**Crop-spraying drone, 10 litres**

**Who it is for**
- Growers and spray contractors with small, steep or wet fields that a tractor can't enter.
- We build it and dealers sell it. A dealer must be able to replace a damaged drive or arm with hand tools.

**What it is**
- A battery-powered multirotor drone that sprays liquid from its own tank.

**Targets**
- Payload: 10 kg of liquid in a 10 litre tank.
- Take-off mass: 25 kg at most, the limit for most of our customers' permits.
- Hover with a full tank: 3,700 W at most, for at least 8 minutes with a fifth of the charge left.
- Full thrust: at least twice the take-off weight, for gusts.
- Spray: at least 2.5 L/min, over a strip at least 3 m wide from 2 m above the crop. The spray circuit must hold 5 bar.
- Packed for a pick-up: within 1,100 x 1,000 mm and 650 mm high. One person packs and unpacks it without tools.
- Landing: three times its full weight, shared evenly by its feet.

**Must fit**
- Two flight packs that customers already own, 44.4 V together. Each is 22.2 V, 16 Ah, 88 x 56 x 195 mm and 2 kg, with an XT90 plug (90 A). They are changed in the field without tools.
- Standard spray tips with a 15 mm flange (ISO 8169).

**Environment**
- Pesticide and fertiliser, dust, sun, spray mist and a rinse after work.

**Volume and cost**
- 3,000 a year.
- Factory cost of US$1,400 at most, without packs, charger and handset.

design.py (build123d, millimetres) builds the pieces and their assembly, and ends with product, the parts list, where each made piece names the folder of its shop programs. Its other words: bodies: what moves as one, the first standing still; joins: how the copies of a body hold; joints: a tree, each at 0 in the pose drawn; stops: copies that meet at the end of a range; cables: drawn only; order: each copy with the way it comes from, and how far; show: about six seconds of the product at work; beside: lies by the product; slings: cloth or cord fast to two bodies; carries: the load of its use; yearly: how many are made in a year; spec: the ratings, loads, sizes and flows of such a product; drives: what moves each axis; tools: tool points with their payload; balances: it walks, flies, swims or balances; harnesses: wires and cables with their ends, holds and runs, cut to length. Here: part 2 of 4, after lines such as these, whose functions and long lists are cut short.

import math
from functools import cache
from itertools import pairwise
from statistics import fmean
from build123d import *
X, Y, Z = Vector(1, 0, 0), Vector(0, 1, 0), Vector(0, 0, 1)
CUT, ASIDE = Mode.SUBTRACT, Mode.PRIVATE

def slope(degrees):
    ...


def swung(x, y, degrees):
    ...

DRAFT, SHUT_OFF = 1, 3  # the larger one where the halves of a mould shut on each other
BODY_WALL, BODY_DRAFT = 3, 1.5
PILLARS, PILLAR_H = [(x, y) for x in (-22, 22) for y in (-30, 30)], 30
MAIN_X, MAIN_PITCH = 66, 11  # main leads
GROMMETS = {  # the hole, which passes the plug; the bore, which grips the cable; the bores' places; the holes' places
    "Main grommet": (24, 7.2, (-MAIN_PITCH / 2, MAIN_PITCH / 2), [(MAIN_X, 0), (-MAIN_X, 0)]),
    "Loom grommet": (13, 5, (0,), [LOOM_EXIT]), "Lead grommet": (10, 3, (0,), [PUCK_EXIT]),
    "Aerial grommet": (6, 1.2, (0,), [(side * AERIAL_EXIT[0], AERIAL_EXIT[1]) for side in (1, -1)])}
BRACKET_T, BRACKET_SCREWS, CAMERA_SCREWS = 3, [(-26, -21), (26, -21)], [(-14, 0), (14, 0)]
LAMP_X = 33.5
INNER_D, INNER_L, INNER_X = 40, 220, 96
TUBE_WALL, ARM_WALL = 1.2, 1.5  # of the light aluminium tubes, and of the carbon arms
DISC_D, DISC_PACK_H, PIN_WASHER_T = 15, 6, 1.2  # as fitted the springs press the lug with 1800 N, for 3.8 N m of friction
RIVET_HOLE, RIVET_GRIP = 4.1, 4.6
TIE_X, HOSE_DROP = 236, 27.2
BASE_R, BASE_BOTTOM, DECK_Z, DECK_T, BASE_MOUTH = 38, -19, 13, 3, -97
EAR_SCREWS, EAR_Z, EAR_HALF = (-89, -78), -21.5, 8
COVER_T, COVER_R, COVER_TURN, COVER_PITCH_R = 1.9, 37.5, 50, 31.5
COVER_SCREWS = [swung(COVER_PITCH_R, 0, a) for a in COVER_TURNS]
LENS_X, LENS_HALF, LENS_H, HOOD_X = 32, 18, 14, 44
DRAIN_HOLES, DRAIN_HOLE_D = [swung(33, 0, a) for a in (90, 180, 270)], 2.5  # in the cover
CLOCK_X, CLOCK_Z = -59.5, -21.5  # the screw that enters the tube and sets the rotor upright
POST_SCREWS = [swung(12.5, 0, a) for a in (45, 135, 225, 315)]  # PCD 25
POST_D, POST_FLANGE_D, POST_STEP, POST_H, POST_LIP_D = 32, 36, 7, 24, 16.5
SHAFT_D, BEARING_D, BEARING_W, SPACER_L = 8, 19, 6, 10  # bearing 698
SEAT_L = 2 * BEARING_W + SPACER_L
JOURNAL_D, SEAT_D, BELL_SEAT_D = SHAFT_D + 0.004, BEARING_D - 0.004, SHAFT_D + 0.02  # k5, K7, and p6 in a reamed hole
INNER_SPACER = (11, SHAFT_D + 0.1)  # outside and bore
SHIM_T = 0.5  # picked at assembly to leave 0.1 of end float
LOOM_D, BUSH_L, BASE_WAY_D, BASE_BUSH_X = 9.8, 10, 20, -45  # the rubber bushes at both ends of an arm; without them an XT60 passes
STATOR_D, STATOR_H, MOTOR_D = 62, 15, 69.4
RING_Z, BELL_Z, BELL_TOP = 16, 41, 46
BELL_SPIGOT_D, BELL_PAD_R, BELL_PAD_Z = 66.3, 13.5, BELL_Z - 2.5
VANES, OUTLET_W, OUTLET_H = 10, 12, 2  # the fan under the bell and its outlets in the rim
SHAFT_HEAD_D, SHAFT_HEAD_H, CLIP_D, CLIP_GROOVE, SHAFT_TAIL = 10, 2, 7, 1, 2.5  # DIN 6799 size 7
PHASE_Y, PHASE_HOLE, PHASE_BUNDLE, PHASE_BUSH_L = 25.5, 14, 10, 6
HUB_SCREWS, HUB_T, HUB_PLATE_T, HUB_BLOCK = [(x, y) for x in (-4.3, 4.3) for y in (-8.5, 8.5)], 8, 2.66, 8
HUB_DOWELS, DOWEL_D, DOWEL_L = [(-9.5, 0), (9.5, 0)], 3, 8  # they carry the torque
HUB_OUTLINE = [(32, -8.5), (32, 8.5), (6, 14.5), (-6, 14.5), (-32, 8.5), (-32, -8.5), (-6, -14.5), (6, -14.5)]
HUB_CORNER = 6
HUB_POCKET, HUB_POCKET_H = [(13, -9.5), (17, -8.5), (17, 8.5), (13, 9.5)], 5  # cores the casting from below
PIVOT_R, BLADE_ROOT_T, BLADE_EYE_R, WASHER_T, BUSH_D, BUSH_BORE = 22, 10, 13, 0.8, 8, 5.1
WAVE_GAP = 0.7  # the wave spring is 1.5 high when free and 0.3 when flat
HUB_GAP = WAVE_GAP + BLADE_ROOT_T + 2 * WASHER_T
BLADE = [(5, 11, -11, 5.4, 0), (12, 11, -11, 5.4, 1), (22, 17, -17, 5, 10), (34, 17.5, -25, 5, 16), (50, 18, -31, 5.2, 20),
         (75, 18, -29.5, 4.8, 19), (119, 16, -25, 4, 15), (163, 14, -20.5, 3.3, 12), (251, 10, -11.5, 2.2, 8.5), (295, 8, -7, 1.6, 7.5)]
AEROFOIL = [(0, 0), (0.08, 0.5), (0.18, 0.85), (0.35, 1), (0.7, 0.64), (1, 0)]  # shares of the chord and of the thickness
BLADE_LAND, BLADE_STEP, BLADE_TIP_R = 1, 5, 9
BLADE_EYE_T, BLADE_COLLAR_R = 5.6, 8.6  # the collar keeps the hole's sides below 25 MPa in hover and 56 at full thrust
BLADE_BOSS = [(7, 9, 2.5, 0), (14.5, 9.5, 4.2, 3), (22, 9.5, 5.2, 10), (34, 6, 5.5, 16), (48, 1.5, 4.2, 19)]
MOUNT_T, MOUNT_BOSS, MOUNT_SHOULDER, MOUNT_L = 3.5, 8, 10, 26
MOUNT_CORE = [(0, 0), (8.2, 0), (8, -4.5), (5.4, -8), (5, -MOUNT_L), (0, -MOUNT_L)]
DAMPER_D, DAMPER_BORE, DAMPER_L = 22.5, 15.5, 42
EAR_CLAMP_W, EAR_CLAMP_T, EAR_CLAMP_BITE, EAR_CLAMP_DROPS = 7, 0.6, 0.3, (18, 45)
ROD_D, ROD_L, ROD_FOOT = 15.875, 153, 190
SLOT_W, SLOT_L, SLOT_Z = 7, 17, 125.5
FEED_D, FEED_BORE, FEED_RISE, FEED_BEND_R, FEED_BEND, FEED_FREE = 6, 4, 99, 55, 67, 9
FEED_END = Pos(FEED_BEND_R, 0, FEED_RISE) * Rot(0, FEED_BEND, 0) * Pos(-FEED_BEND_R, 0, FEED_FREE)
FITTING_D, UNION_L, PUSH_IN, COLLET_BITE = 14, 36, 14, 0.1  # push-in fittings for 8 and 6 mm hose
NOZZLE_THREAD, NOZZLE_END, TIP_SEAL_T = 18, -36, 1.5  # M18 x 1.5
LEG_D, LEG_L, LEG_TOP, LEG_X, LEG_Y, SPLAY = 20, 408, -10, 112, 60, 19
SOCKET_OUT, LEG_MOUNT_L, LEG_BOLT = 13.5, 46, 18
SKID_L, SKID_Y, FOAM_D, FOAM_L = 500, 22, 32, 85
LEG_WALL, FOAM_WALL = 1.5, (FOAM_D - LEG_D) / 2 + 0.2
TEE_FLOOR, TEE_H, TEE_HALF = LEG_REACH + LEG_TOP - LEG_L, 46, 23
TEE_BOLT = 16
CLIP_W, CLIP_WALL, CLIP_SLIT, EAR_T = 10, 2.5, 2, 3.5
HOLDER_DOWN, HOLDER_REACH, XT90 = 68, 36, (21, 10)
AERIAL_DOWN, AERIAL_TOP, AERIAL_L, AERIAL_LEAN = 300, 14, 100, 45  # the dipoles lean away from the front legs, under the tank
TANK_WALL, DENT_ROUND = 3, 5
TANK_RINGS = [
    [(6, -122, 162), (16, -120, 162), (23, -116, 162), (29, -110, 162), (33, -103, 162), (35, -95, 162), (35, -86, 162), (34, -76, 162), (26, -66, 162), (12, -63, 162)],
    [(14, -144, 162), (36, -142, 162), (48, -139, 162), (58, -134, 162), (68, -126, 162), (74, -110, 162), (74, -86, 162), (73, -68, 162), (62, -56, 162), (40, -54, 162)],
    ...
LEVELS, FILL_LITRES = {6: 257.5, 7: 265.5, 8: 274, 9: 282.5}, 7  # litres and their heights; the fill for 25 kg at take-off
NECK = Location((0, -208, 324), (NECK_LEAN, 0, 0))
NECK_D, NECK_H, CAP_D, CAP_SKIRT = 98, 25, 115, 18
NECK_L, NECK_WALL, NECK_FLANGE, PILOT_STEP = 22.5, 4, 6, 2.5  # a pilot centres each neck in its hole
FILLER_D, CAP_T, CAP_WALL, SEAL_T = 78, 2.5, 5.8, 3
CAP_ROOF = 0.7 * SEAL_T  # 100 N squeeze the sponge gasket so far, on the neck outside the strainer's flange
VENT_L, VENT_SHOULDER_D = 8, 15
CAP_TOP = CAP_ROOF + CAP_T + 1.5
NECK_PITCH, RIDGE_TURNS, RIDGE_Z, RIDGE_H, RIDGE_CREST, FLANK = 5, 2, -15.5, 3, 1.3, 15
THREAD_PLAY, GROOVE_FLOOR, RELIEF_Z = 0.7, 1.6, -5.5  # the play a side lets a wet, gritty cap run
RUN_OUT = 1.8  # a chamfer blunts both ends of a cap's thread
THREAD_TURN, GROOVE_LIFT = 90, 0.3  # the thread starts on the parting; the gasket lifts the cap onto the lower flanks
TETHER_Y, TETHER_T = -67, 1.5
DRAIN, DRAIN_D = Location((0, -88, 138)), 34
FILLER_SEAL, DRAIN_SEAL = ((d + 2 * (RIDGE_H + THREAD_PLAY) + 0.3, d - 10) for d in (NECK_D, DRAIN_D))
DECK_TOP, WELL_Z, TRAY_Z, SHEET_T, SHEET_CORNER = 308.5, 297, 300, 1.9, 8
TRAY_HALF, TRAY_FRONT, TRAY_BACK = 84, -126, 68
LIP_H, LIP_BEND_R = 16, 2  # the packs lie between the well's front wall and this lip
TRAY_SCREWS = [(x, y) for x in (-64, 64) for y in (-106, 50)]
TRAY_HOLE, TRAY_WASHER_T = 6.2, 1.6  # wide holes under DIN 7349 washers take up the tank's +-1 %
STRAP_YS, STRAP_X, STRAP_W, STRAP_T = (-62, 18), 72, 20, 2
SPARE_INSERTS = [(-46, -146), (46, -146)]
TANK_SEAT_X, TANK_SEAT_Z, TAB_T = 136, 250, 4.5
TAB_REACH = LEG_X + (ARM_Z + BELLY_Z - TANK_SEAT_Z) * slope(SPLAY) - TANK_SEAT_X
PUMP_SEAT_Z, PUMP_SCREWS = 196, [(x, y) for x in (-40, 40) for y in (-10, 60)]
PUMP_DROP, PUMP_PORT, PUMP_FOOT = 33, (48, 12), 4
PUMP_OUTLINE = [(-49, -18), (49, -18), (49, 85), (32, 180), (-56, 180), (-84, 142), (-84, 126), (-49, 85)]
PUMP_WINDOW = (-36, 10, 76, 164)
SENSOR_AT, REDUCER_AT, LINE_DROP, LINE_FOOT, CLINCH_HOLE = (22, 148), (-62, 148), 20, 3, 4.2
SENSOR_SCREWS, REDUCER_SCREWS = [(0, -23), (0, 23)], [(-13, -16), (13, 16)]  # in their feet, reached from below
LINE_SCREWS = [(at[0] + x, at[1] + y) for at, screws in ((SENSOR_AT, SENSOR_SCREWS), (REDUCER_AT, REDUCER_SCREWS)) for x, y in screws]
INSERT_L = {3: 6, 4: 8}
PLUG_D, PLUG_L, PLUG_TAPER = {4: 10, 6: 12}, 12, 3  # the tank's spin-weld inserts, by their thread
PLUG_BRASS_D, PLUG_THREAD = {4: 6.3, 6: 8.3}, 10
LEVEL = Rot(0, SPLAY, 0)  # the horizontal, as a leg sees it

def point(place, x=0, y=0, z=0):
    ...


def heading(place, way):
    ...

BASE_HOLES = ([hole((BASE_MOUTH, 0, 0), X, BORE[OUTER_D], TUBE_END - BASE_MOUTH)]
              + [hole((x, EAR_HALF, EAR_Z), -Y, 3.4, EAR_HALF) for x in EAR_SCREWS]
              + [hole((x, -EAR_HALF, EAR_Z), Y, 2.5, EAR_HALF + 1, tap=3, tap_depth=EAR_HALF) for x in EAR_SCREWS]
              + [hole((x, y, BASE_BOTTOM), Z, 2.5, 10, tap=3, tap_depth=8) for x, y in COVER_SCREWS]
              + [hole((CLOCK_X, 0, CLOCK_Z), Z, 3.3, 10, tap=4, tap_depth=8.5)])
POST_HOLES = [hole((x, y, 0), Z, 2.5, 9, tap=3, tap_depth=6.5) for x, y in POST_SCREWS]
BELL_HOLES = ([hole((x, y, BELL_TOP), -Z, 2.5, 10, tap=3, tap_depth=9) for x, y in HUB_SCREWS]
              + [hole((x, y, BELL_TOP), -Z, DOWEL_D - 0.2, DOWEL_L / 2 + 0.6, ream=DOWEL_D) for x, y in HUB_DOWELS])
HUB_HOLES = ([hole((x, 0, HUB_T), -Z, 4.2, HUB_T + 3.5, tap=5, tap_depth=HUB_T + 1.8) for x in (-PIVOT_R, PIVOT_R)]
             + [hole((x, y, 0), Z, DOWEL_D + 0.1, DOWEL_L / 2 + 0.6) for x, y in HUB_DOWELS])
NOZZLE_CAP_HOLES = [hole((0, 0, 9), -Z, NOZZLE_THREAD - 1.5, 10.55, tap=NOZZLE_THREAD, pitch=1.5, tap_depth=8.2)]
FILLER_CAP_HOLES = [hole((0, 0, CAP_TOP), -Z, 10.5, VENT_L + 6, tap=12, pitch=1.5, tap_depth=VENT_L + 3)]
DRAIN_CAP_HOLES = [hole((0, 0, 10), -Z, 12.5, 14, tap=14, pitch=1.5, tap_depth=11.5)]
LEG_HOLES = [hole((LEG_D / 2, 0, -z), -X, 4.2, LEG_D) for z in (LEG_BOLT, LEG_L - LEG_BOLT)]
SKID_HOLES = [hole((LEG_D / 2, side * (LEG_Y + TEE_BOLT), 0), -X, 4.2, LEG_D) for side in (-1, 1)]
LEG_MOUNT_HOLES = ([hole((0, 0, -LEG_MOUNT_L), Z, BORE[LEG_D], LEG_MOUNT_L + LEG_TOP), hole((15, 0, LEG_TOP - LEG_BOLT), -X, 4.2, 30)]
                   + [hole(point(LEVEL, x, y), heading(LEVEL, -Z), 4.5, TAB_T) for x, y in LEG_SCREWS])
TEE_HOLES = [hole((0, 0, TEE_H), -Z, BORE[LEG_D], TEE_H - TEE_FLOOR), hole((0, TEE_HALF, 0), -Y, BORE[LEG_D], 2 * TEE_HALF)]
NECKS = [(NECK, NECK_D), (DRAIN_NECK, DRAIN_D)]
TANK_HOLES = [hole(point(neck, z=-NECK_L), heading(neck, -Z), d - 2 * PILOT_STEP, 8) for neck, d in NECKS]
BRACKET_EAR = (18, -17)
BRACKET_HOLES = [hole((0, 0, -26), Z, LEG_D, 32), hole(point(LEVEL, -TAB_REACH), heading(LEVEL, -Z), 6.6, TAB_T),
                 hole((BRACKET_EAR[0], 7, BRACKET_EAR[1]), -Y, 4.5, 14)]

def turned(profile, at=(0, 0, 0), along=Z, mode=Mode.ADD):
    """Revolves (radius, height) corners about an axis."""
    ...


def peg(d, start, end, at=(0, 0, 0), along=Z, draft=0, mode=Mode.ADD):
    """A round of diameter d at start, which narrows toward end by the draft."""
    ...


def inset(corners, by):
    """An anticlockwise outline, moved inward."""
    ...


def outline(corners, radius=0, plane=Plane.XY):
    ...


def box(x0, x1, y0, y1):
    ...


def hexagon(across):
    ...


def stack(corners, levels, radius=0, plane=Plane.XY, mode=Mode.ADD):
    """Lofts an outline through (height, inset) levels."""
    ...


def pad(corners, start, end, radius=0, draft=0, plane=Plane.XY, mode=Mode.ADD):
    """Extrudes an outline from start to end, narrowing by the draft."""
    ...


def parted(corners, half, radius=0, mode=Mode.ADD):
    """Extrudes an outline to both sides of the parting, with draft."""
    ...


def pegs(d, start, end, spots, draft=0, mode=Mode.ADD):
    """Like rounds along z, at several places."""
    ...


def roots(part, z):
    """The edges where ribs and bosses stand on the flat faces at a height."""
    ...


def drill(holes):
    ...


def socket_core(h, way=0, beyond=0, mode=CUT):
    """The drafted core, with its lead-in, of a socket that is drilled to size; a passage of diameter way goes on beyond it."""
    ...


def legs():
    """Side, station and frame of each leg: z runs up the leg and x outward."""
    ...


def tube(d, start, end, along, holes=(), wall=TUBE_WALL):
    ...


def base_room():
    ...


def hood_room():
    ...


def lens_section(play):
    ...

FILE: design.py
@cache
def make_motor_base(blank=False):
    fins = [p for x, r in zip(range(-67, -41, 5), (20, 21, 22, 23.5, 25, 27))
            for p in ((18, x - 1.2), (r, x - 0.7), (r, x + 0.7), (18, x + 1.2))]
    with BuildPart() as rib:
        parted(box(BASE_R - 2, BASE_R + 1.5, -1.2, 1.2), 11)
    with BuildPart() as base:
        turned([(0, BASE_MOUTH), (17.5, BASE_MOUTH), (18, BASE_MOUTH + 0.5), *fins, (13.5, -36), (13.5, -30), (0, -30)], along=X)
        pad(box(BASE_MOUTH, 0, -40, 40), BASE_BOTTOM, -BASE_BOTTOM, mode=Mode.INTERSECT)
        parted([(-70, -18), (-42, -26), (-20, -32), (-20, 32), (-42, 26), (-70, 18)], 1.5)
        turned([(0, BASE_BOTTOM), (COVER_R, BASE_BOTTOM), (BASE_R, 0), (COVER_R, DECK_Z - 1.5), (36, DECK_Z), (0, DECK_Z)])
        stack(box(26, HOOD_X, -LENS_HALF - 2.5, LENS_HALF + 2.5), [(BASE_BOTTOM, 0.4), (0, 0), (8.5, 0.2), (10.5, 2)], 3)  # the lamp's hood
        peg(9, CLOCK_Z, -13, (CLOCK_X, 0, 0), draft=-3)
        for start in (40, 240):
            with PolarLocations(0, 9, start, 90):
                add(rib.part)
        pad(box(BASE_MOUTH + 2, -71, -EAR_HALF, EAR_HALF), -12, -26, 2, DRAFT)
        add([base_room(), hood_room()], mode=CUT)
        socket_core(BASE_HOLES[0], BASE_WAY_D, 18)
        pad(box(BASE_MOUTH - 2, -69.5, -1.2, 1.2), -12, -27, draft=-2, mode=CUT)
        pad(lens_section(0), 28, HOOD_X + 1, plane=Plane.YZ.shift_origin((0, 0, BASE_BOTTOM)), mode=CUT)
        peg(PHASE_HOLE, DECK_Z, DECK_Z - DECK_T, (0, PHASE_Y, 0), draft=-3, mode=CUT)
        peg(15, DECK_Z, DECK_Z - DECK_T, draft=-3, mode=CUT)
        pegs(3.3, DECK_Z, DECK_Z - DECK_T, POST_SCREWS, -3, CUT)
        if not blank:
            drill(BASE_HOLES)
    return base.part


@cache
def make_base_cover():
    with BuildPart() as cover:
        peg(2 * COVER_R, 0, COVER_T)
        with Locations(COVER_SCREWS):
            Hole(1.7)
        with Locations(DRAIN_HOLES):
            Hole(DRAIN_HOLE_D / 2)
    return cover.part


@cache
def make_lamp_lens():
    with BuildPart() as lens:
        stack(lens_section(0.05), [(0, 0), (12, 0.15), (14, 1.6)])
        pad(inset(lens_section(0), 2), 0, 12, 1.5, 1.5, mode=CUT)
        fillet(lens.edges(Select.LAST).group_by(Axis.Z)[-1], 1)
    return lens.part


@cache
def make_stator_post():
    r, seat, lip, flange = POST_D / 2 - 0.02, SEAT_D / 2, POST_LIP_D / 2, POST_FLANGE_D / 2
    with BuildPart() as post:
        turned([(seat + 0.4, 0), (flange, 0), (flange, POST_STEP), (r, POST_STEP), (r, POST_H - 0.5), (r - 0.5, POST_H),
                (lip, POST_H), (lip, SEAT_L), (seat, SEAT_L), (seat, 0.4)])
        drill(POST_HOLES)
    return post.part


@cache
def make_bearing_spacer():
    with BuildPart() as spacer:
        turned(box(POST_LIP_D / 2, BEARING_D / 2 - 0.05, 0, SPACER_L))
    return spacer.part


@cache
def make_inner_spacer():  # backs the upper inner ring while the shaft is pressed in
    with BuildPart() as spacer:
        turned(box(INNER_SPACER[1] / 2, INNER_SPACER[0] / 2, 0, SPACER_L))
    return spacer.part


@cache
def make_shaft():
    r, top, seat = JOURNAL_D / 2, BELL_TOP - DECK_Z, BELL_SEAT_D / 2
    tail, groove = -SHIM_T - SHAFT_TAIL, -SHIM_T - CLIP_GROOVE
    with BuildPart() as shaft:
        turned([(0, tail), (r - 0.4, tail), (r, tail + 0.4), (r, groove), (CLIP_D / 2, groove), (CLIP_D / 2, -SHIM_T), (r, -SHIM_T),
                (r, SEAT_L), (seat, SEAT_L + 0.5), (seat, top), (SHAFT_HEAD_D / 2, top), (SHAFT_HEAD_D / 2, top + SHAFT_HEAD_H),
                (0, top + SHAFT_HEAD_H)])
    return shaft.part


def bell_outlets():
    """Notches in the bell's rim between the vanes. Air comes in under the magnet ring, passes the stator and is thrown out here."""
    notch = pad(box(27, MOTOR_D / 2 + 3, -OUTLET_W / 2, OUTLET_W / 2), BELL_Z + OUTLET_H, BELL_PAD_Z - 1, draft=-5, mode=ASIDE)
    return [Rot(0, 0, (n + 0.5) * 360 / VANES) * notch for n in range(VANES)]


@cache
def make_bell(blank=False):
    stock, low, under = 0.4 * blank, BELL_PAD_Z, BELL_TOP - 2.5
    r, pilot, foot = MOTOR_D / 2, BELL_SPIGOT_D / 2, DECK_Z + SEAT_L
    with BuildPart() as vane:
        stack(box(11, 32, -1, 1), [(under + 0.5, -1.1), (under - 0.6, 0), (BELL_Z - 1.5, 0.2)])
    with BuildPart() as bell:
        turned([(0, foot - stock), (5.6, foot - stock), (5.7, foot + 0.6), (7.5, foot + 1), (7.7, low - 0.6), (8.3, low),
                (BELL_PAD_R, low), (BELL_PAD_R + 0.3, under - 0.8), (BELL_PAD_R + 1.1, under), (28.5, under), (30.8, BELL_Z + 0.2), (31, low),
                (pilot + stock / 2, low), (pilot + stock, BELL_Z), (r, BELL_Z), (r - 0.1, under + 0.5),
                (r - 1.5, BELL_TOP - 0.7), (r - 3.5, BELL_TOP - 0.7), (r - 4, BELL_TOP), (0, BELL_TOP)])
        with PolarLocations(0, VANES):
            add(vane.part)
        add(bell_outlets(), mode=CUT)
        if blank:
            peg(SHAFT_D - 1, foot - stock, BELL_TOP, draft=3, mode=CUT)
        else:
            peg(SHAFT_D, foot, BELL_TOP, mode=CUT)
            drill(BELL_HOLES)
        peg(SHAFT_D + 1, BELL_TOP, BELL_TOP - 2, draft=45, mode=CUT)
    return bell.part


@cache
def make_blade_hub(blank=False):
    top = HUB_T + HUB_GAP
    with BuildPart() as hub:
        pad(HUB_OUTLINE, 0, HUB_T, HUB_CORNER, 2)
        pad(box(-HUB_BLOCK, HUB_BLOCK, -12.4, 12.4), HUB_T, top, 2, 1.5)
        fillet(roots(hub, HUB_T), 1)
        for turn in (0, 180):
            pad([swung(x, y, turn) for x, y in HUB_POCKET], 0, HUB_POCKET_H, 1.2, 4, mode=CUT)
            fillet(hub.edges(Select.LAST).group_by(Axis.Z)[-1], 0.8)
        peg(SHAFT_HEAD_D + 0.3, 0, top, draft=2.5, mode=CUT)  # pilots on the shaft's head
        for x, y in HUB_SCREWS:
            peg(3.2, top, 0, (x, y, 0), draft=-1.5, mode=CUT)
        drill([] if blank else HUB_HOLES)
    return hub.part


@cache
def make_hub_plate():
    with BuildPart() as plate:
        pad(HUB_OUTLINE, 0, HUB_PLATE_T, HUB_CORNER)
        with Locations(HUB_SCREWS):
            Hole(1.7)
        with Locations((-PIVOT_R, 0), (0, 0), (PIVOT_R, 0)):
            Hole(2.6)
    return plate.part


@cache
def make_blade_bush():
    with BuildPart() as bush:
        turned(box(BUSH_BORE / 2, BUSH_D / 2, 0, HUB_GAP))
    return bush.part


def blade_row(x):
    """Leading edge, trailing edge, thickness and pitch angle at a distance from the pivot: straight from row to row, and eased at each."""
    def straight(at):
        a, b = next((pair for pair in pairwise(BLADE) if at <= pair[1][0]), BLADE[-2:])
        return [u + (v - u) * (at - a[0]) / (b[0] - a[0]) for u, v in zip(a[1:], b[1:])]
    return [fmean(sizes) for sizes in zip(*(straight(x + near) for near in range(-BLADE_STEP, BLADE_STEP + 1)))]


@cache
def make_blade_ccw():
    sections, tip = [], BLADE[-1][0]
    for x in range(BLADE[0][0], tip + 2 * BLADE_STEP, BLADE_STEP):
        lead, trail, thick, angle = blade_row(x)
        camber = min(angle / 7, 1) * 0.45  # the shank is symmetric, the aerofoil nearly flat below
        top, under = (Edge.make_spline([Vector(x, y := lead + (trail - lead) * along,
                                               y * slope(angle) + side * BLADE_LAND / 2 + (side / 2 + camber) * (thick - BLADE_LAND) * full)
                                        for along, full in AEROFOIL], parameters=[along for along, _ in AEROFOIL]) for side in (1, -1))
        sections.append(Face(Wire([top, Edge.make_line(top @ 1, under @ 1), under, Edge.make_line(under @ 0, top @ 0)])))
    boss = [outline([(u * half, u * half * slope(angle) + v * high) for u, v in ((1, 0), (0.7, 1), (-0.7, 1), (-1, 0))], plane=Plane.YZ.offset(x))
            for x, half, high, angle in BLADE_BOSS]
    with BuildPart() as beyond_tip:
        pad(box(tip - BLADE_TIP_R, tip + 20, -20, 20), -10, 10)
        peg(2 * BLADE_TIP_R, -10, 10, (tip - BLADE_TIP_R, fmean(BLADE[-1][1:3]), 0), mode=CUT)
    with BuildPart() as blade:
        loft(sections)
        add(beyond_tip.part, mode=CUT)
        loft(boss, ruled=True)
        Cylinder(BLADE_EYE_R, BLADE_EYE_T, rotation=(0, 0, 180))
        Cylinder(BLADE_COLLAR_R, BLADE_ROOT_T, rotation=(0, 0, 180))
        split(bisect_by=Plane.YZ.offset(0.25 - BLADE_EYE_R))  # flat for the gate
        Hole(BUSH_D / 2 + 0.1)
    return blade.part


@cache
def make_blade_cw():
    with BuildPart() as blade:
        mirror(make_blade_ccw(), Plane.XZ)
    return blade.part


# ---- Drop rods

@cache
def make_rod_mount():
    end, r = COVER_PITCH_R + 7, ROD_D / 2
    flange = [swung(x, y, COVER_TURN) for x, y in ((end, -5), (end, 5), (0, 21), (-end, 5), (-end, -5), (0, -21))]
    with BuildPart() as mount:
        pad(flange, 0, -MOUNT_T, 4, 3)
        turned([(0, 0), (DAMPER_D / 2 + 0.2, 0), (DAMPER_D / 2, -MOUNT_SHOULDER), (r + 0.2, -MOUNT_SHOULDER), (r, 1 - MOUNT_L), (r - 0.8, -MOUNT_L),
                (0, -MOUNT_L)])
        pad([swung(x, y, COVER_TURN) for x, y in box(-COVER_PITCH_R, COVER_PITCH_R, -1.2, 1.2)], -1, 1 - MOUNT_BOSS, draft=DRAFT)
        pegs(8, 0, -MOUNT_BOSS, COVER_SCREWS[::2], 2)
        fillet(roots(mount, -MOUNT_T), 1.5)
        pegs(3.4, 0, -MOUNT_BOSS, COVER_SCREWS[::2], mode=CUT)
        turned(MOUNT_CORE, mode=CUT)
        fillet(roots(mount, -MOUNT_SHOULDER), 0.6)
    return mount.part


@cache
def make_rod_damper():
    return ring(DAMPER_D, DAMPER_BORE, DAMPER_L)


@cache
def make_drop_rod():
    with BuildPart() as rod:
        add(tube(ROD_D, 0, ROD_L, Z))
        with BuildSketch(Plane.YZ), Locations((0, SLOT_Z)):
            SlotOverall(SLOT_L, SLOT_W, rotation=90)
        extrude(amount=ROD_D, mode=CUT)
    return rod.part


@cache
def make_nozzle_cap(blank=False):
    with BuildPart() as wing:
        pad(box(10, 14.5, -1.4, 1.4), 9, -4, 0.6, 2)
    with BuildPart() as cap:
        turned([(NOZZLE_THREAD / 2 + 0.5, 9), (12, 9), (11.7, -4), (7.5, -8), (5.2, -8), (5, -3.2), (7.8, -1.5), (7.95, 7.5)])
        with PolarLocations(0, 6):
            add(wing.part)
        drill([] if blank else NOZZLE_CAP_HOLES)
    return cap.part


# ---- Landing gear

def leg_flange(corners, length):
    """A socket along the leg under a level flange."""
    level = Plane(LEVEL)
    pad(corners, 20, -20, 5, DRAFT)
    split(bisect_by=level.offset(-TAB_T))
    peg(2 * SOCKET_OUT, -length, 10, draft=-0.6)


@cache
def make_leg_mount(blank=False):
    with BuildPart() as mount:
        leg_flange([(15.5, -10), (15.5, 10), (-3, 26), (-15, 26), (-31, 6), (-31, -6), (-15, -26), (-3, -26)], LEG_MOUNT_L)
        split(bisect_by=Plane(LEVEL), keep=Keep.BOTTOM)
        socket_core(LEG_MOUNT_HOLES[0], 12, 6)
        peg(20.5, 6, LEG_TOP + 4, draft=DRAFT, mode=CUT)
        drill([] if blank else LEG_MOUNT_HOLES)
    return mount.part


@cache
def make_tank_bracket(blank=False):
    with BuildPart() as bracket:
        leg_flange(box(-TAB_REACH - 7, 4, -12, 12), 26)
        pad(box(0, BRACKET_EAR[0] + 6, -6, 6), -26, 10, 1.5, -0.6)
        for y in (-8.5, 8.5):
            web = pad(box(-TAB_REACH - 2, -6, y - 1.2, y + 1.2), -26, 20, draft=-0.6, mode=ASIDE)
            add(web & pad([(-TAB_REACH - 1, 20), (-TAB_REACH - 1, 7), (-10, -24), (0, -24), (0, 20)], -15, 15, plane=Plane.XZ, mode=ASIDE))
        split(bisect_by=Plane(LEVEL), keep=Keep.BOTTOM)
        socket_core(BRACKET_HOLES[0])
        pad(box(0, 30, -CLIP_SLIT / 2, CLIP_SLIT / 2), 0, -27, draft=-0.6, mode=CUT)
        drill([] if blank else BRACKET_HOLES)
    return bracket.part


@cache
def make_leg():
    return tube(LEG_D, -LEG_L, 0, Z, LEG_HOLES, LEG_WALL)


@cache
def make_skid():
    return tube(LEG_D, SKID_Y - SKID_L / 2, SKID_Y + SKID_L / 2, Y, SKID_HOLES, LEG_WALL)


@cache
def make_skid_tee(blank=False):
    with BuildPart() as tee:
        peg(2 * SOCKET_OUT, -TEE_HALF, TEE_HALF, along=Y)
        turned([(0, 0), (12.5, 0), (SOCKET_OUT, 16), (SOCKET_OUT, TEE_H - 5), (15, TEE_H - 4), (15, TEE_H), (0, TEE_H)])
        socket_core(TEE_HOLES[0], 14, 9)
        socket_core(TEE_HOLES[1])
        for at in ((0, TEE_BOLT, 0), (0, 0, TEE_FLOOR + LEG_BOLT)):
            peg(4.2, -15, 15, at, X, mode=CUT)
        drill([] if blank else TEE_HOLES)
    return tee.part


@cache
def make_skid_foam():
    return tube(FOAM_D, 0, FOAM_L, Z, wall=FOAM_WALL)


# ---- Tank

def blends(corners, closed):
    """For each corner of a line: where its blend starts, the corner, and where the blend ends. They meet in the middle of each side."""
    corners = [corners[-1], *corners, corners[0]] if closed else [corners[0] * 2 - corners[1], *corners[1:-1], corners[-1] * 2 - corners[-2]]
    return [((a + b) / 2, b, (b + c) / 2) for a, b, c in zip(corners, corners[1:], corners[2:])]


def tank_rings(wall):
    """The corners of the whole rings, a wall further in."""
    rings = [[Vector(corner) for corner in half] + [Vector(-x, y, z) for x, y, z in reversed(half)] for half in TANK_RINGS]
    facets = [[(high[n] - low[n - 1]).cross(high[n - 1] - low[n]).normalized() for n in range(len(low))] for low, high in pairwise(rings)]

    def inward(k, n):
        near = [band[m % len(band)] for band in facets[max(k - 1, 0):k + 1] for m in (n, n + 1)]
        out = {0: -Z, len(facets): Z}.get(k, sum(near, Vector()) / len(near))
        return out * (-wall / out.dot(out))
    return [[corner + inward(k, n) for n, corner in enumerate(corners)] for k, corners in enumerate(rings)]


def tank_skin(wall):
    """A smooth skin over the rings, one curved patch to a corner, between a flat sump and a flat top."""
    rings = [blends(corners, True) for corners in tank_rings(wall)]
    patches = [Face.make_bezier_surface(poles) for strip in zip(*rings) for poles in zip(*(blends(line, False) for line in zip(*strip)))]
    return Solid(Shell(patches + [Face(Wire([Edge.make_bezier(*blend) for blend in rings[k]])) for k in (0, -1)]))


def thread_turns(root, crest, width, z, turns):
    """Turns of the necks' thread from z upward, as wide as given at the crest."""
    with BuildLine() as path:
        Helix(NECK_PITCH, NECK_PITCH, root)
    foot = width / 2 + (crest - root + 0.4) * slope(FLANK)
    section = outline([(root - 0.4, -foot), (crest, -width / 2), (crest, width / 2), (root - 0.4, foot)], plane=Plane.XZ)
    turn = sweep(section, path.wire(), is_frenet=True, mode=ASIDE)
    return [Pos(0, 0, z + n * NECK_PITCH) * Rot(0, 0, THREAD_TURN) * turn for n in range(turns)]


def cap_room(d, blank):
    """The room in a cap for a neck: plain as moulded, then bored, relieved under the roof and threaded."""
    bore, floor = d / 2 + THREAD_PLAY, d / 2 + THREAD_PLAY + RIDGE_H
    if blank:
        peg(2 * bore - 0.3, -CAP_SKIRT, CAP_ROOF, draft=DRAFT, mode=CUT)
    else:
        turned([(0, -CAP_SKIRT), (floor + 0.1, -CAP_SKIRT), (bore, RUN_OUT - CAP_SKIRT), (bore, RELIEF_Z - RUN_OUT), (floor + 0.1, RELIEF_Z),
                (floor + 0.1, CAP_ROOF), (0, CAP_ROOF)], mode=CUT)
        for turn in thread_turns(bore, floor, GROOVE_FLOOR, RIDGE_Z + GROOVE_LIFT - NECK_PITCH, RIDGE_TURNS + 2):
            add(turn, mode=CUT)


def recess(corners, floor, rise, draft, radius, wall):
    """A dent in the tank with a rounded floor, grown by the wall."""
    with BuildPart() as dent:
        pad(inset(corners, -wall * slope(45 - draft / 2)), floor - math.copysign(wall, rise), floor + rise, radius + wall, -draft)
        fillet(dent.edges().group_by(Axis.Z)[0 if rise > 0 else -1], 3 + wall)
    return dent.part


def tank_inserts():
    """Thread and place of each blind insert; z points out. They are spin-welded in, as the shop's rotational moulds hold none"""
    under = Rot(180, 0, 0)
    return ([(4, Pos(x, y, TRAY_Z)) for x, y in TRAY_SCREWS] + [(4, Pos(x, y, DECK_TOP)) for x, y in SPARE_INSERTS]
            + [(4, NECK * Pos(0, TETHER_Y, -NECK_H))] + [(4, Pos(x, y, PUMP_SEAT_Z) * under) for x, y in PUMP_SCREWS]
            + [(6, Pos(side * TANK_SEAT_X, y, TANK_SEAT_Z) * under) for side, y, _ in legs()])


@cache
def insert_room(thread, wall=0):
    """The tapered pocket for an insert, which is welded all over its cone. With a wall, the skin over it, which thickens toward its foot."""
    taper = 2 * PLUG_TAPER if wall else PLUG_TAPER
    with BuildPart() as room:
        peg(PLUG_D[thread] + 2 * (wall - PLUG_L * slope(PLUG_TAPER) - wall * slope(taper)), -PLUG_L - wall, 1, draft=-taper)
        if wall:
            fillet(room.edges().sort_by(Axis.Z)[0], wall)
    return room.part


def level_marks(skin):
    """Beads on the tank's back, one for each litre, and a long one for the fill"""
    for litres, z in LEVELS.items():
        half = 30 if litres == FILL_LITRES else 10
        back = max(at.Y for at, _ in skin.find_intersection_points(Axis((half, 0, z), Y)))
        yield peg(2, -half, half, (0, back - 0.3, z), X, mode=ASIDE)


@cache
def tank_form(wall):
    """The tank's outside, or with a wall the room in it."""
    skin, bend = tank_skin(wall), wall * slope(22.5)
    well = recess(box(-TRAY_HALF - 3, TRAY_HALF + 3, TRAY_FRONT - 3, 220), WELL_Z, 33, 12, 10, wall)
    seat = recess(box(-24, 24, -17, 17), TANK_SEAT_Z, -55, 5, 6, wall)
    with BuildPart() as form:
        add(skin)
        add([well] + [Pos(side * (TANK_SEAT_X + 11), y) * seat for side, y, _ in legs()], mode=CUT)
        fillet(form.edges(Select.NEW), DENT_ROUND - wall)
        pegs(2 * (12 - bend), TRAY_Z - wall, WELL_Z - wall - 1, TRAY_SCREWS, -45)
        pegs(2 * (12 - bend), PUMP_SEAT_Z + wall, PUMP_SEAT_Z + wall + 12, PUMP_SCREWS, -45)
        for neck, d in NECKS:  # the lands that the necks are welded to
            r, z = d / 2 + NECK_FLANGE + 1 - bend, -NECK_L - wall
            turned([(0, z), (r, z), (r + 5, z - 5), (0, z - 9)], point(neck), heading(neck, Z))
        add([place * insert_room(thread, wall) for thread, place in tank_inserts()], mode=CUT)
        if not wall:
            add(list(level_marks(skin)))
    return form.part


@cache
def make_tank():  # rotationally moulded, as the shop blows an even parison, which leaves the corners too thin
    with BuildPart() as tank:
        add(tank_form(0))
        add(tank_form(TANK_WALL), mode=CUT)
        drill(TANK_HOLES)
    return tank.part


def tank_neck(d, mouth):
    """A threaded neck. It is spin-welded onto the tank, whose two mould halves couldn't draw off a thread"""
    r, bore, pilot, foot = d / 2, d / 2 - NECK_WALL, d / 2 - PILOT_STEP, -NECK_L - TANK_WALL
    with BuildPart() as neck:
        turned([(mouth / 2, 0), (r, 0), (r, 3.5 - NECK_L), (r + NECK_FLANGE, 2 - NECK_L), (r + NECK_FLANGE, -NECK_L), (pilot, -NECK_L),
                (pilot - 0.1, foot), (bore, foot), (bore - 0.4, -TANK_WALL), (mouth / 2 + 0.1, -TANK_WALL)])
        add(thread_turns(r, r + RIDGE_H, RIDGE_CREST, RIDGE_Z, RIDGE_TURNS))
    return neck.part


@cache
def make_filler_neck():
    return tank_neck(NECK_D, FILLER_D)


@cache
def make_drain_neck():
    return tank_neck(DRAIN_D, DRAIN_SEAL[1])


@cache
def make_filler_cap(blank=False):  # both caps' threads are cut, as the shop's moulds have no unscrewing cores
    r, top = NECK_D / 2 + CAP_WALL, CAP_ROOF + CAP_T
    with BuildPart() as grip:
        pad(box(r - 1.2, CAP_D / 2, -1.3, 1.3), -CAP_SKIRT, CAP_ROOF, 0.6, DRAFT)
    with BuildPart() as spoke:
        pad(box(12, 42, -1.2, 1.2), top - 1, top + 1.2, draft=5)
    with BuildPart() as cap:
        turned([(0, -CAP_SKIRT), (r, -CAP_SKIRT), (r - 0.3, top - 1.5), (r - 1.8, top), (45, top), (44, CAP_TOP), (41, CAP_TOP),
                (40, top), (16, top), (15, CAP_TOP), (0, CAP_TOP)])
        with PolarLocations(0, 4):
            add(spoke.part)
        cap_room(NECK_D, blank)
        peg(18, CAP_ROOF, CAP_TOP - VENT_L, draft=1.5)
        peg(9.7, CAP_TOP, CAP_TOP - VENT_L, draft=-DRAFT, mode=CUT)
        drill([] if blank else FILLER_CAP_HOLES)
        with PolarLocations(0, 48):
            add(grip.part)
    return cap.part


@cache
def make_drain_cap(blank=False):
    r, top = DRAIN_D / 2 + CAP_WALL, CAP_ROOF + 3
    with BuildPart() as grip:
        pad(box(r - 1.5, r + 1.2, -1.5, 1.5), -CAP_SKIRT, CAP_ROOF + 1, 0.6, DRAFT)
    with BuildPart() as cap:
        turned([(0, -CAP_SKIRT), (r, -CAP_SKIRT), (r - 0.3, top - 1), (r - 1.3, top), (10.2, top), (10, 10), (0, 10)])
        with PolarLocations(0, 12):
            add(grip.part)
        cap_room(DRAIN_D, blank)
        peg(12, 10, CAP_ROOF, draft=DRAFT, mode=CUT)
        drill([] if blank else DRAIN_CAP_HOLES)
    return cap.part


def ring(outside, inside, height):
    with BuildPart() as part:
        turned(box(inside / 2, outside / 2, 0, height))
    return part.part


@cache
def make_filler_gasket():
    return ring(*FILLER_SEAL, SEAL_T)


@cache
def make_drain_gasket():
    return ring(*DRAIN_SEAL, SEAL_T)


def tether_line():
    """The underside of the cap's tether, as (y, z) from the neck's mouth."""
    return [(TETHER_Y - 5, -NECK_H), (TETHER_Y + 6, -NECK_H), (TETHER_Y + 8, CAP_TOP - 4), (TETHER_Y + 12, CAP_TOP), (10, CAP_TOP)]


@cache
def make_tether():
    under = tether_line()
    over = inset(under + [(10, 50), (under[0][0], 50)], TETHER_T)[1:4]
    with BuildPart() as tether:
        pad(under + [(10, under[-1][1] + TETHER_T), *over[::-1], (under[0][0], TETHER_T - NECK_H)], -8, 8, plane=Plane.YZ)
        peg(VENT_SHOULDER_D + 9, CAP_TOP, CAP_TOP + TETHER_T)
        Hole(VENT_SHOULDER_D / 2 + 0.2)
        with Locations((0, TETHER_Y)):
            Hole(2.1)
    return tether.part


def tray_slots():
    """Centre, length, width and angle of the herringbone vents and the straps' slots."""
    vents = [((side * 32, y), 44, 4, side * 30) for side in (-1, 1) for y in range(-88, TRAY_BACK - 20, 16)]
    return vents + [((side * STRAP_X, y), STRAP_W + 2, STRAP_T + 1, 90) for side in (-1, 1) for y in STRAP_YS]

@cache
def make_battery_tray():
    with BuildPart() as tray:
        with BuildSketch(Plane.YZ) as side:
            Polygon((TRAY_FRONT, 0), (TRAY_BACK + SHEET_T, 0), (TRAY_BACK + SHEET_T, LIP_H), (TRAY_BACK, LIP_H), (TRAY_BACK, SHEET_T),
                    (TRAY_FRONT, SHEET_T), align=None)
            fillet(side.vertices().sort_by_distance((TRAY_BACK + SHEET_T, 0))[0], LIP_BEND_R + SHEET_T)
            fillet(side.vertices().sort_by_distance((TRAY_BACK, SHEET_T))[0], LIP_BEND_R)
        extrude(amount=TRAY_HALF, both=True)
        fillet(tray.edges().filter_by(Axis.Z).group_by(Axis.Y)[0] + tray.edges().filter_by(Axis.Y).group_by(Axis.Z)[-1], SHEET_CORNER)
        with BuildSketch():
            for at, length, width, angle in tray_slots():
                with Locations(at):
                    SlotOverall(length, width, rotation=angle)
            with Locations(TRAY_SCREWS):
                Circle(TRAY_HOLE / 2)
        extrude(amount=SHEET_T, mode=CUT)
    return tray.part


@cache
def make_pump_plate():
    with BuildPart() as plate:
        pad(PUMP_OUTLINE, 0, SHEET_T, SHEET_CORNER)
        pad(box(*PUMP_WINDOW), 0, SHEET_T, SHEET_CORNER, mode=CUT)
        with Locations(PUMP_SCREWS):
            Hole(2.5)
        with Locations(LINE_SCREWS):
            Hole(CLINCH_HOLE / 2)
    return plate.part


# ---- Standard parts

HEADS = {"ISO4762": {3: (5.5, 3), 4: (7, 4), 5: (8.5, 5), 6: (10, 6)}, "ISO7380": {3: (5.7, 1.65), 4: (7.6, 2.2), 5: (9.5, 2.75)},
         "ISO10642": {3: (6.7, 1.86)}}
NUTS = {3: (5.5, 2.4, 4), 4: (7, 3.2, 5), 5: (8, 4.7, 6.2)}


@cache
def make_screw(standard, d, length):
    across, high = HEADS[standard][d]
    r, top = across / 2, 0 if standard == "ISO10642" else high
    head = {"ISO4762": [(d / 2, 0), (r, 0), (r, 0.9 * high), (0.9 * r, high)], "ISO10642": [(d / 2, -high), (r, 0)]}.get(
        standard, [(d / 2, 0), (r, 0), (r, 0.2 * high), (0.8 * r, 0.7 * high), (0.5 * r, high)])
    with BuildPart() as screw:
        turned([(0, -length), (d / 2, -length), *head, (0, top)])
        pad(hexagon(0.6 * d), top, top - high / 2, mode=CUT)
    return screw.part


@cache
def make_nut(d):
    across, steel, high = NUTS[d]
    with BuildPart() as nut:
        pad(hexagon(across), 0, steel)
        peg(0.94 * across, steel, high, draft=15)
        Hole(d / 2)
    return nut.part


@cache
def make_insert(d):
    return ring(d + 1, d, -INSERT_L[d])


@cache
def make_weld_plug(d):
    with BuildPart() as plug:
        peg(PLUG_D[d], 0, -PLUG_L, draft=PLUG_TAPER)
        peg(PLUG_BRASS_D[d], 0, -PLUG_THREAD, mode=CUT)
    return plug.part


@cache
def make_tank_insert(d):
    return ring(PLUG_BRASS_D[d], d, -PLUG_THREAD)


@cache
def make_washer(outside, bore, thickness):
    return ring(outside, bore, thickness)


@cache
def make_clinch_nut():
    with BuildPart() as nut:
        turned([(1.5, -0.9), (CLINCH_HOLE / 2, -0.9), (CLINCH_HOLE / 2, 0), (3.15, 0), (3.15, 1.5), (1.5, 1.5)])
    return nut.part


@cache
def make_dowel():  # tight in its reamed hole
    with BuildPart() as dowel:
        peg(DOWEL_D + 0.01, 0, DOWEL_L)
        chamfer(dowel.edges().filter_by(GeomType.CIRCLE), 0.3)
    return dowel.part


@cache
def make_blind_rivet():  # as set; its closed, round end is all that the loom meets in the tube
    with BuildPart() as rivet:
        turned([(0, -RIVET_GRIP - 3.2), (1.6, -RIVET_GRIP - 3), (2.8, -RIVET_GRIP - 1.6), (2.8, -RIVET_GRIP - 0.8), (2, -RIVET_GRIP), (2, 0), (4, 0),
                (3.2, 0.9), (1.1, 1.4), (1.1, 0), (0, 0)])
    return rivet.part


@cache
def make_skid_plug():
    r = LEG_D / 2 - LEG_WALL + 0.3
    with BuildPart() as plug:
        turned([(r - 1.5, -11), (r - 0.6, -11), (r, -10), (r, 0), (LEG_D / 2, 0), (LEG_D / 2, 1.5), (7, 3), (0, 3.5), (0, 1.5), (r - 1.5, 1)])
    return plug.part


@cache
def make_bearing_inner():
    return ring(11.5, SHAFT_D, BEARING_W)


@cache
def make_bearing_outer():
    r, w = BEARING_D / 2, BEARING_W
    with BuildPart() as outer:
        turned([(8, 0), (r, 0), (r, w), (8, w), (8, w - 0.3), (6, w - 0.3), (6, 0.3), (8, 0.3)])
    return outer.part


@cache
def make_shaft_clip():
    with BuildPart() as circlip:
        add(ring(14, CLIP_D, 0.9))
        pad(box(0, 8, -2.92, 2.92), 0, 0.9, mode=CUT)
    return circlip.part


@cache
def make_blade_washer():
    return ring(16, 8.4, WASHER_T)


@cache
def make_blade_wave_washer():
    return ring(16, 8.4, WAVE_GAP)


@cache
def make_hinge_disc_spring():
    return ring(DISC_D, 5.2, DISC_PACK_H)


@cache
def make_shaft_shim():
    return ring(14, SHAFT_D + 0.1, SHIM_T)


@cache
def make_tip_gasket():
    return ring(15, 7, TIP_SEAL_T)


@cache
def make_pillar():
    with BuildPart() as pillar:
        pad(hexagon(5.5), 0, PILLAR_H)
        peg(3, 0, -8)
        peg(3, PILLAR_H, PILLAR_H - 8, mode=CUT)
    return pillar.part


@cache
def make_grommet(name):  # its slit, by which it goes round a laid cable, is drawn shut
    d, bore, rows, _ = GROMMETS[name]
    r, t, lip = d / 2, BODY_WALL, d / 20 + 0.1
    with BuildPart() as grommet:
        turned([(0, -1.5), (r + 1.5, -1.5), (r + 1.5, 0), (r, 0), (r, t), (r + lip, t), (r - 0.5, t + 1.5), (0, t + 1.5)])
        with Locations([(0, y) for y in rows]):
            Hole(bore / 2)
    return grommet.part


@cache
def make_tube_bush():  # both bushes of an arm are slit, and go round the laid loom
    r = INNER_D / 2 - ARM_WALL + 0.3
    with BuildPart() as bush:
        turned([(LOOM_D / 2, 0), (r, 0), (r, BUSH_L - 1), (r - 1, BUSH_L), (r - 3, BUSH_L), (r - 3, 4), (LOOM_D / 2, 4)])
    return bush.part


@cache
def make_bush(hole_d, bore, length):
    r = hole_d / 2 + 0.3
    with BuildPart() as bush:
        turned([(bore / 2, 0), (r, 0), (r, length - 1), (r - 1, length), (bore / 2, length)])
    return bush.part


@cache
def make_ear_clamp():  # as crimped
    r = DAMPER_D / 2 - EAR_CLAMP_BITE
    with BuildPart() as clamp:
        for wall, mode in ((EAR_CLAMP_T, Mode.ADD), (0, CUT)):
            peg(2 * (r + wall), -EAR_CLAMP_W / 2, EAR_CLAMP_W / 2, mode=mode)
            pad(inset(box(r + 0.9, r + 2, -2.5, 2.5), -wall), -EAR_CLAMP_W / 2, EAR_CLAMP_W / 2, 0.4, mode=mode)
    return clamp.part


@cache
def make_hose_tie():
    with BuildPart() as tie:
        for d, x in ((INNER_D, 0), (8, HOSE_DROP)):
            peg(d + 2, -1.8, 1.8, (x, 0, 0))
        pad(box(0, HOSE_DROP, -2.5, 2.5), -1.8, 1.8)
        for d, x in ((INNER_D, 0), (8, HOSE_DROP)):
            peg(d, -1.8, 1.8, (x, 0, 0), mode=CUT)
    return tie.part


# ---- Bought units

STATOR_Z = DECK_Z + POST_STEP
ESC_R, ESC_H, ESC_SPINE = 31, 11, (-12, 26, 14, 25)  # a disc, and the spine over its capacitors: two ends, half width, height
ESC_NOTCH_HALF, ESC_NOTCH_Y = 8.5, 7  # the phase leads come down through this notch
ESC_WELL, ESC_WELL_H = box(-ESC_NOTCH_HALF, ESC_NOTCH_HALF, 0, ESC_NOTCH_Y), 8.5  # they are soldered in it from below, and potted
CONTROLLER, RECEIVER, POWER_MODULE, BAY_Y = (36, 72, 20), (44, 36, 13), (50, 34, 14), 131
SOCKETS = {  # JST family, pins, mouth, way out and row of pins
    "Flight controller": {"throttles": ("XH", 7, (0, -36, 13), -Y, X), "supply": ("GH", 3, (-10, 36, 14), Y, X), "lamp": ("GH", 4, (-1.5, 36, 14), Y, X),
                          "spray": ("GH", 6, (9, 36, 14), Y, X), "radio": ("GH", 5, (-18, -20, 14), -X, Y), "puck": ("GH", 4, (18, -20, 14), X, Y)},
    "Receiver": {"link": ("GH", 5, (-12, 8, 13), Z, X), "supply": ("GH", 2, (12, 8, 13), Z, X), "video": ("GH", 4, (0, 0, 13), Z, X)},
    "Power module": {"5 V": ("GH", 3, (-6, 0, 14), Z, X), "12 V": ("GH", 2, (14, 0, 14), Z, X)},
}
JST = {"XH": (2.5, 4.8, 5.7, 5), "GH": (1.25, 2.5, 4.2, 3)}  # a plug's pitch, width beyond its pins, thickness and depth
SENSOR_HALF, REDUCER_HALF, ELBOW, TEE_BAR = 29, 22, (26, -24), (20, 20)  # to the hoses' mouths
NOZZLE_FACE = NOZZLE_END + 0.8 * TIP_SEAL_T
PUMP_SOCKET, SENSOR_SOCKET, SENSOR_SOCKET_WAY = (30, 80, -PUMP_DROP), (18, -18, -10), Vector(1, -1).normalized()  # sealed M8 sockets
PACK = (88, 56, 195)
CHARGER_FRONT, CHARGER_TOP, CHARGER_INLET = -136, 119, (-20, 172, 84)
BALANCE_PORTS = [(x, CHARGER_FRONT, 62) for x in (-21, 21)]
CHARGER_OUTLETS = [(x, CHARGER_FRONT, 30) for x in (-60, 60)]  # XT90 sockets for the packs' own leads


@cache
def make_stator():
    with BuildPart() as stator:
        with BuildSketch():
            Circle(STATOR_D / 2)
            with PolarLocations(STATOR_D / 2, 24):
                Rectangle(4, 1.6, mode=CUT)
        extrude(amount=STATOR_H)
        turned([(20, 0), (21, -2.5), (27.5, -2.5), (28.5, 0), (28.5, STATOR_H), (27.5, STATOR_H + 2.5), (21, STATOR_H + 2.5), (20, STATOR_H)])
        Hole(POST_D / 2)
    return stator.part


@cache
def make_magnet_ring():
    low, back = STATOR_Z - RING_Z, BELL_SPIGOT_D / 2 + 0.03
    with BuildPart() as rotor:
        with BuildSketch(Plane.XY.offset(low)):
            with PolarLocations(STATOR_D / 2 + 1.4, 28):
                Rectangle(2, 5.8)
        extrude(amount=STATOR_H)
        turned(box(back, MOTOR_D / 2, 0, BELL_Z - RING_Z))
    return rotor.part


@cache
def make_speed_controller():
    inboard, outboard, half, high = ESC_SPINE
    with BuildPart() as unit:
        peg(2 * ESC_R, 0, ESC_H)
        pegs(11, 0, ESC_H, COVER_SCREWS, mode=CUT)
        pad(box(inboard, outboard, -half, half), ESC_H, high, 3)
        pad(box(14, outboard, -half, half), high, DECK_Z - DECK_T - BASE_BOTTOM, 3)  # bonded under the deck
        pad(box(-ESC_NOTCH_HALF, ESC_NOTCH_HALF, ESC_NOTCH_Y, ESC_R + 1), 0, ESC_H, mode=CUT)
        pad(ESC_WELL, 0, ESC_WELL_H, mode=CUT)
        for y in (-8, 0, 8):
            peg(4, outboard, ESC_R + 0.5, (0, y, LENS_H / 2), X)  # navigation lamps
    return unit.part


@cache
def make_joint_potting():
    with BuildPart() as potting:
        pad(ESC_WELL, 0, ESC_WELL_H)
    return potting.part


@cache
def make_aerial():
    way = Vector(math.sin(math.radians(AERIAL_LEAN)), 0, -math.cos(math.radians(AERIAL_LEAN)))
    with BuildPart() as aerial:
        turned([(0, AERIAL_TOP), (6, AERIAL_TOP), (FITTING_D / 2, AERIAL_TOP - 1), (FITTING_D / 2, -16), (5, -19), (0, -19)])
        turned([(0, 0), (4.5, 0), (3.5, AERIAL_L - 2), (2, AERIAL_L), (0, AERIAL_L)], (0, 0, -11), way)
    return aerial.part


@cache
def make_module(name, size):
    w, l, h = size
    with BuildPart() as unit:
        stack(box(-w / 2, w / 2, -l / 2, l / 2), [(0, 0), (h - 1, 0), (h, 1)], 3)
        for family, pins, mouth, out, row in SOCKETS[name].values():
            pitch, ends, thick, deep = JST[family]
            half = ((pins - 1) * pitch + ends) / 2
            pad(inset(box(-half, half, -thick / 2, thick / 2), -0.1), 0, -deep, plane=Plane(mouth, x_dir=row, z_dir=out), mode=CUT)
    return unit.part


@cache
def make_status_lamp():
    with BuildPart() as lamp:
        stack(box(-13, 13, -11, 11), [(0, 0), (5, 0), (8, 2)], 4)
    return lamp.part


@cache
def make_camera():
    with BuildPart() as camera:
        pad(box(-22, 22, -13, 13), 0, 27, 3)
        pad(box(-LAMP_X, LAMP_X, -8, 8), 0, 23)
        turned([(0, 27), (7, 27), (6.5, 30), (4, 30), (3.5, 29), (0, 29.6)])
        for x in (-LAMP_X, LAMP_X):
            turned([(0, 0), (11, 0), (11, 20), (12, 21), (12, 29), (9.5, 29), (3, 24), (0, 25.5)], (x, 0, 0))
        for x, y in CAMERA_SCREWS:
            peg(3, 0, 7, (x, y, 0), mode=CUT)
    return camera.part


@cache
def make_lamp_reflector():
    with BuildPart() as reflector:
        turned([(0, 25.5), (3, 24), (9.5, 29), (8.5, 29), (3, 24.8), (0, 26.5)])
    return reflector.part


@cache
def make_puck():
    with BuildPart() as puck:
        turned([(0, 0), (4.8, 0), (4.8, -8), (7, -8), (9, 0), (29, 1), (31, 3), (31, 8), (24, 12), (22, 12), (21, 15), (0, 16)])
    return puck.part


@cache
def make_xt90():
    w, t = XT90
    with BuildPart() as plug:
        pad(box(-w / 2, w / 2, -t / 2, t / 2), -12, 18, 1.5)
        pad(box(1.2 - w / 2, w / 2 - 1.2, 1.2 - t / 2, t / 2 - 1.2), -12, -2, 1, mode=CUT)
        for x in (-MAIN_PITCH / 2, MAIN_PITCH / 2):
            peg(4.5, -2, -10, (x, 0, 0))
    return plug.part


def collet(d, start, end, at=(0, 0, 0), along=Z):
    """One port of a push-in fitting, with its release ring."""
    r = d / 2
    turned([(0, start), (r, start), (r, end - 3.5), (r - 1.5, end - 3.5), (r - 1.5, end - 1.5), (r - 0.2, end - 1.5), (r - 0.2, end), (0, end)], at, along)


@cache
def make_union():  # from the mouth for the nozzle's hose
    middle = (0, 0, UNION_L / 2)
    with BuildPart() as union:
        peg(10, -3, 3, middle)
        for d, way in ((FITTING_D, Z), (FITTING_D - 1, -Z)):
            collet(d, 2.5, UNION_L / 2, middle, way)
        Hole(2.5)
        peg(FEED_D - COLLET_BITE, 0, PUSH_IN, mode=CUT)
    return union.part


@cache
def make_nozzle_hose():
    with BuildPart() as feed:
        with BuildLine() as path:
            upright = Line((0, 0, -PUSH_IN), (0, 0, FEED_RISE))
            bend = TangentArc(upright @ 1, (FEED_END * Pos(0, 0, -FEED_FREE)).position, tangent=Z)
            Line(bend @ 1, (FEED_END * Pos(0, 0, PUSH_IN)).position)
        with BuildSketch(Plane.XY.offset(-PUSH_IN)):
            Circle(FEED_D / 2)
            Circle(FEED_BORE / 2, mode=CUT)
        sweep(path=path.wire())
    return feed.part


@cache
def make_hose_tee():
    half, high = TEE_BAR
    with BuildPart() as tee:
        collet(FITTING_D, 2 - high, 5, along=-Z)
        for way in (X, -X):
            collet(FITTING_D + 0.5, 0, half, (0, 0, high), way)
        peg(6, -half, half, (0, 0, high), X, mode=CUT)
        peg(5.5, -5, high, mode=CUT)
    return tee.part


@cache
def make_reducer():
    axis = (0, 0, -LINE_DROP)
    with BuildPart() as tee:
        pad(box(-12, 12, -4, 4), 0, -LINE_DROP, 2)
        collet(20, -8, REDUCER_HALF, axis, X)
        for way in (-X, Y):
            collet(FITTING_D, 0, REDUCER_HALF, axis, way)
        for way in (X, -X, Y):
            peg(6, -3.5, REDUCER_HALF, axis, way, mode=CUT)
        pad(box(-18, 18, -21, 21), 0, -LINE_FOOT, 5)
        pegs(3.4, 0, -LINE_FOOT, REDUCER_SCREWS, mode=CUT)
    return tee.part


@cache
def make_flow_sensor():
    axis = (0, 0, -LINE_DROP)
    with BuildPart() as sensor:
        peg(36, 0, -LINE_DROP - 11)
        pegs(7, -8, -LINE_DROP - 12, box(-13, 13, -13, 13))
        for way in (X, -X):
            collet(19, 0, SENSOR_HALF, axis, way)
        peg(6, -SENSOR_HALF, SENSOR_HALF, axis, X, mode=CUT)
        pad(box(-6, 6, -28, 28), 0, -LINE_FOOT, 5)
        pegs(3.4, 0, -LINE_FOOT, SENSOR_SCREWS, mode=CUT)
        peg(12, 0, -12, SENSOR_SOCKET, SENSOR_SOCKET_WAY)
    return sensor.part


@cache
def make_elbow():
    reach, z = ELBOW
    with BuildPart() as elbow:
        peg(14, -2, z)
        pad(hexagon(19), -10, -13.5)
        collet(20, -9, reach, (0, 0, z), -X)
        peg(9, -2, z - 4, mode=CUT)
        peg(6, 0, reach, (0, 0, z), -X, mode=CUT)
    return elbow.part


@cache
def make_pump():
    axis, (port_x, port_y) = (0, 0, -PUMP_DROP), PUMP_PORT
    with BuildPart() as pump:
        pad(inset(box(*(v for pair in zip(PUMP_SCREWS[0], PUMP_SCREWS[-1]) for v in pair)), -7), 0, -PUMP_FOOT, 6)
        stack(box(-27, 27, -16, 46), [(-PUMP_FOOT, 0), (-58, 0), (-64, 5)], 8)
        turned([(0, 44), (28, 44), (28, 52), (26, 53), (26, 92), (23, 95), (0, 95)], axis, Y)
        pegs(5.5, -64, -66, box(-17, 17, -6, 36))
        peg(18, -15, -28, (0, 0, -PUMP_DROP - 12), Y)  # the bypass valve, which opens from outlet to inlet at 5 bar
        peg(12, 0, -6, PUMP_SOCKET, X)
        for way in (X, -X):
            collet(20, 0, port_x, (0, port_y, -PUMP_DROP - 12), way)
        pegs(4.5, 0, -PUMP_FOOT, PUMP_SCREWS, mode=CUT)
        peg(6, -port_x, port_x, (0, port_y, -PUMP_DROP - 12), X, mode=CUT)
        turned([(0, 24), (8, 24), (8, 36), (3.02, 36), (3.02, 56), (23, 56), (23, 88), (0, 88)], axis, Y, CUT)
        for x in (-12, 12):
            peg(5, 87, 95, (x, 0, -PUMP_DROP), Y, mode=CUT)
    return pump.part


@cache
def make_pump_rotor():
    with BuildPart() as rotor:
        turned([(0, 26), (3, 26), (3, 56.1), (5, 56.1), (5, 58), (21.5, 58), (21.5, 86), (0, 86)], along=Y)
        peg(11, 27, 35.9, (1.5, 0, 0), Y)  # the eccentric that works the diaphragm
    return rotor.part
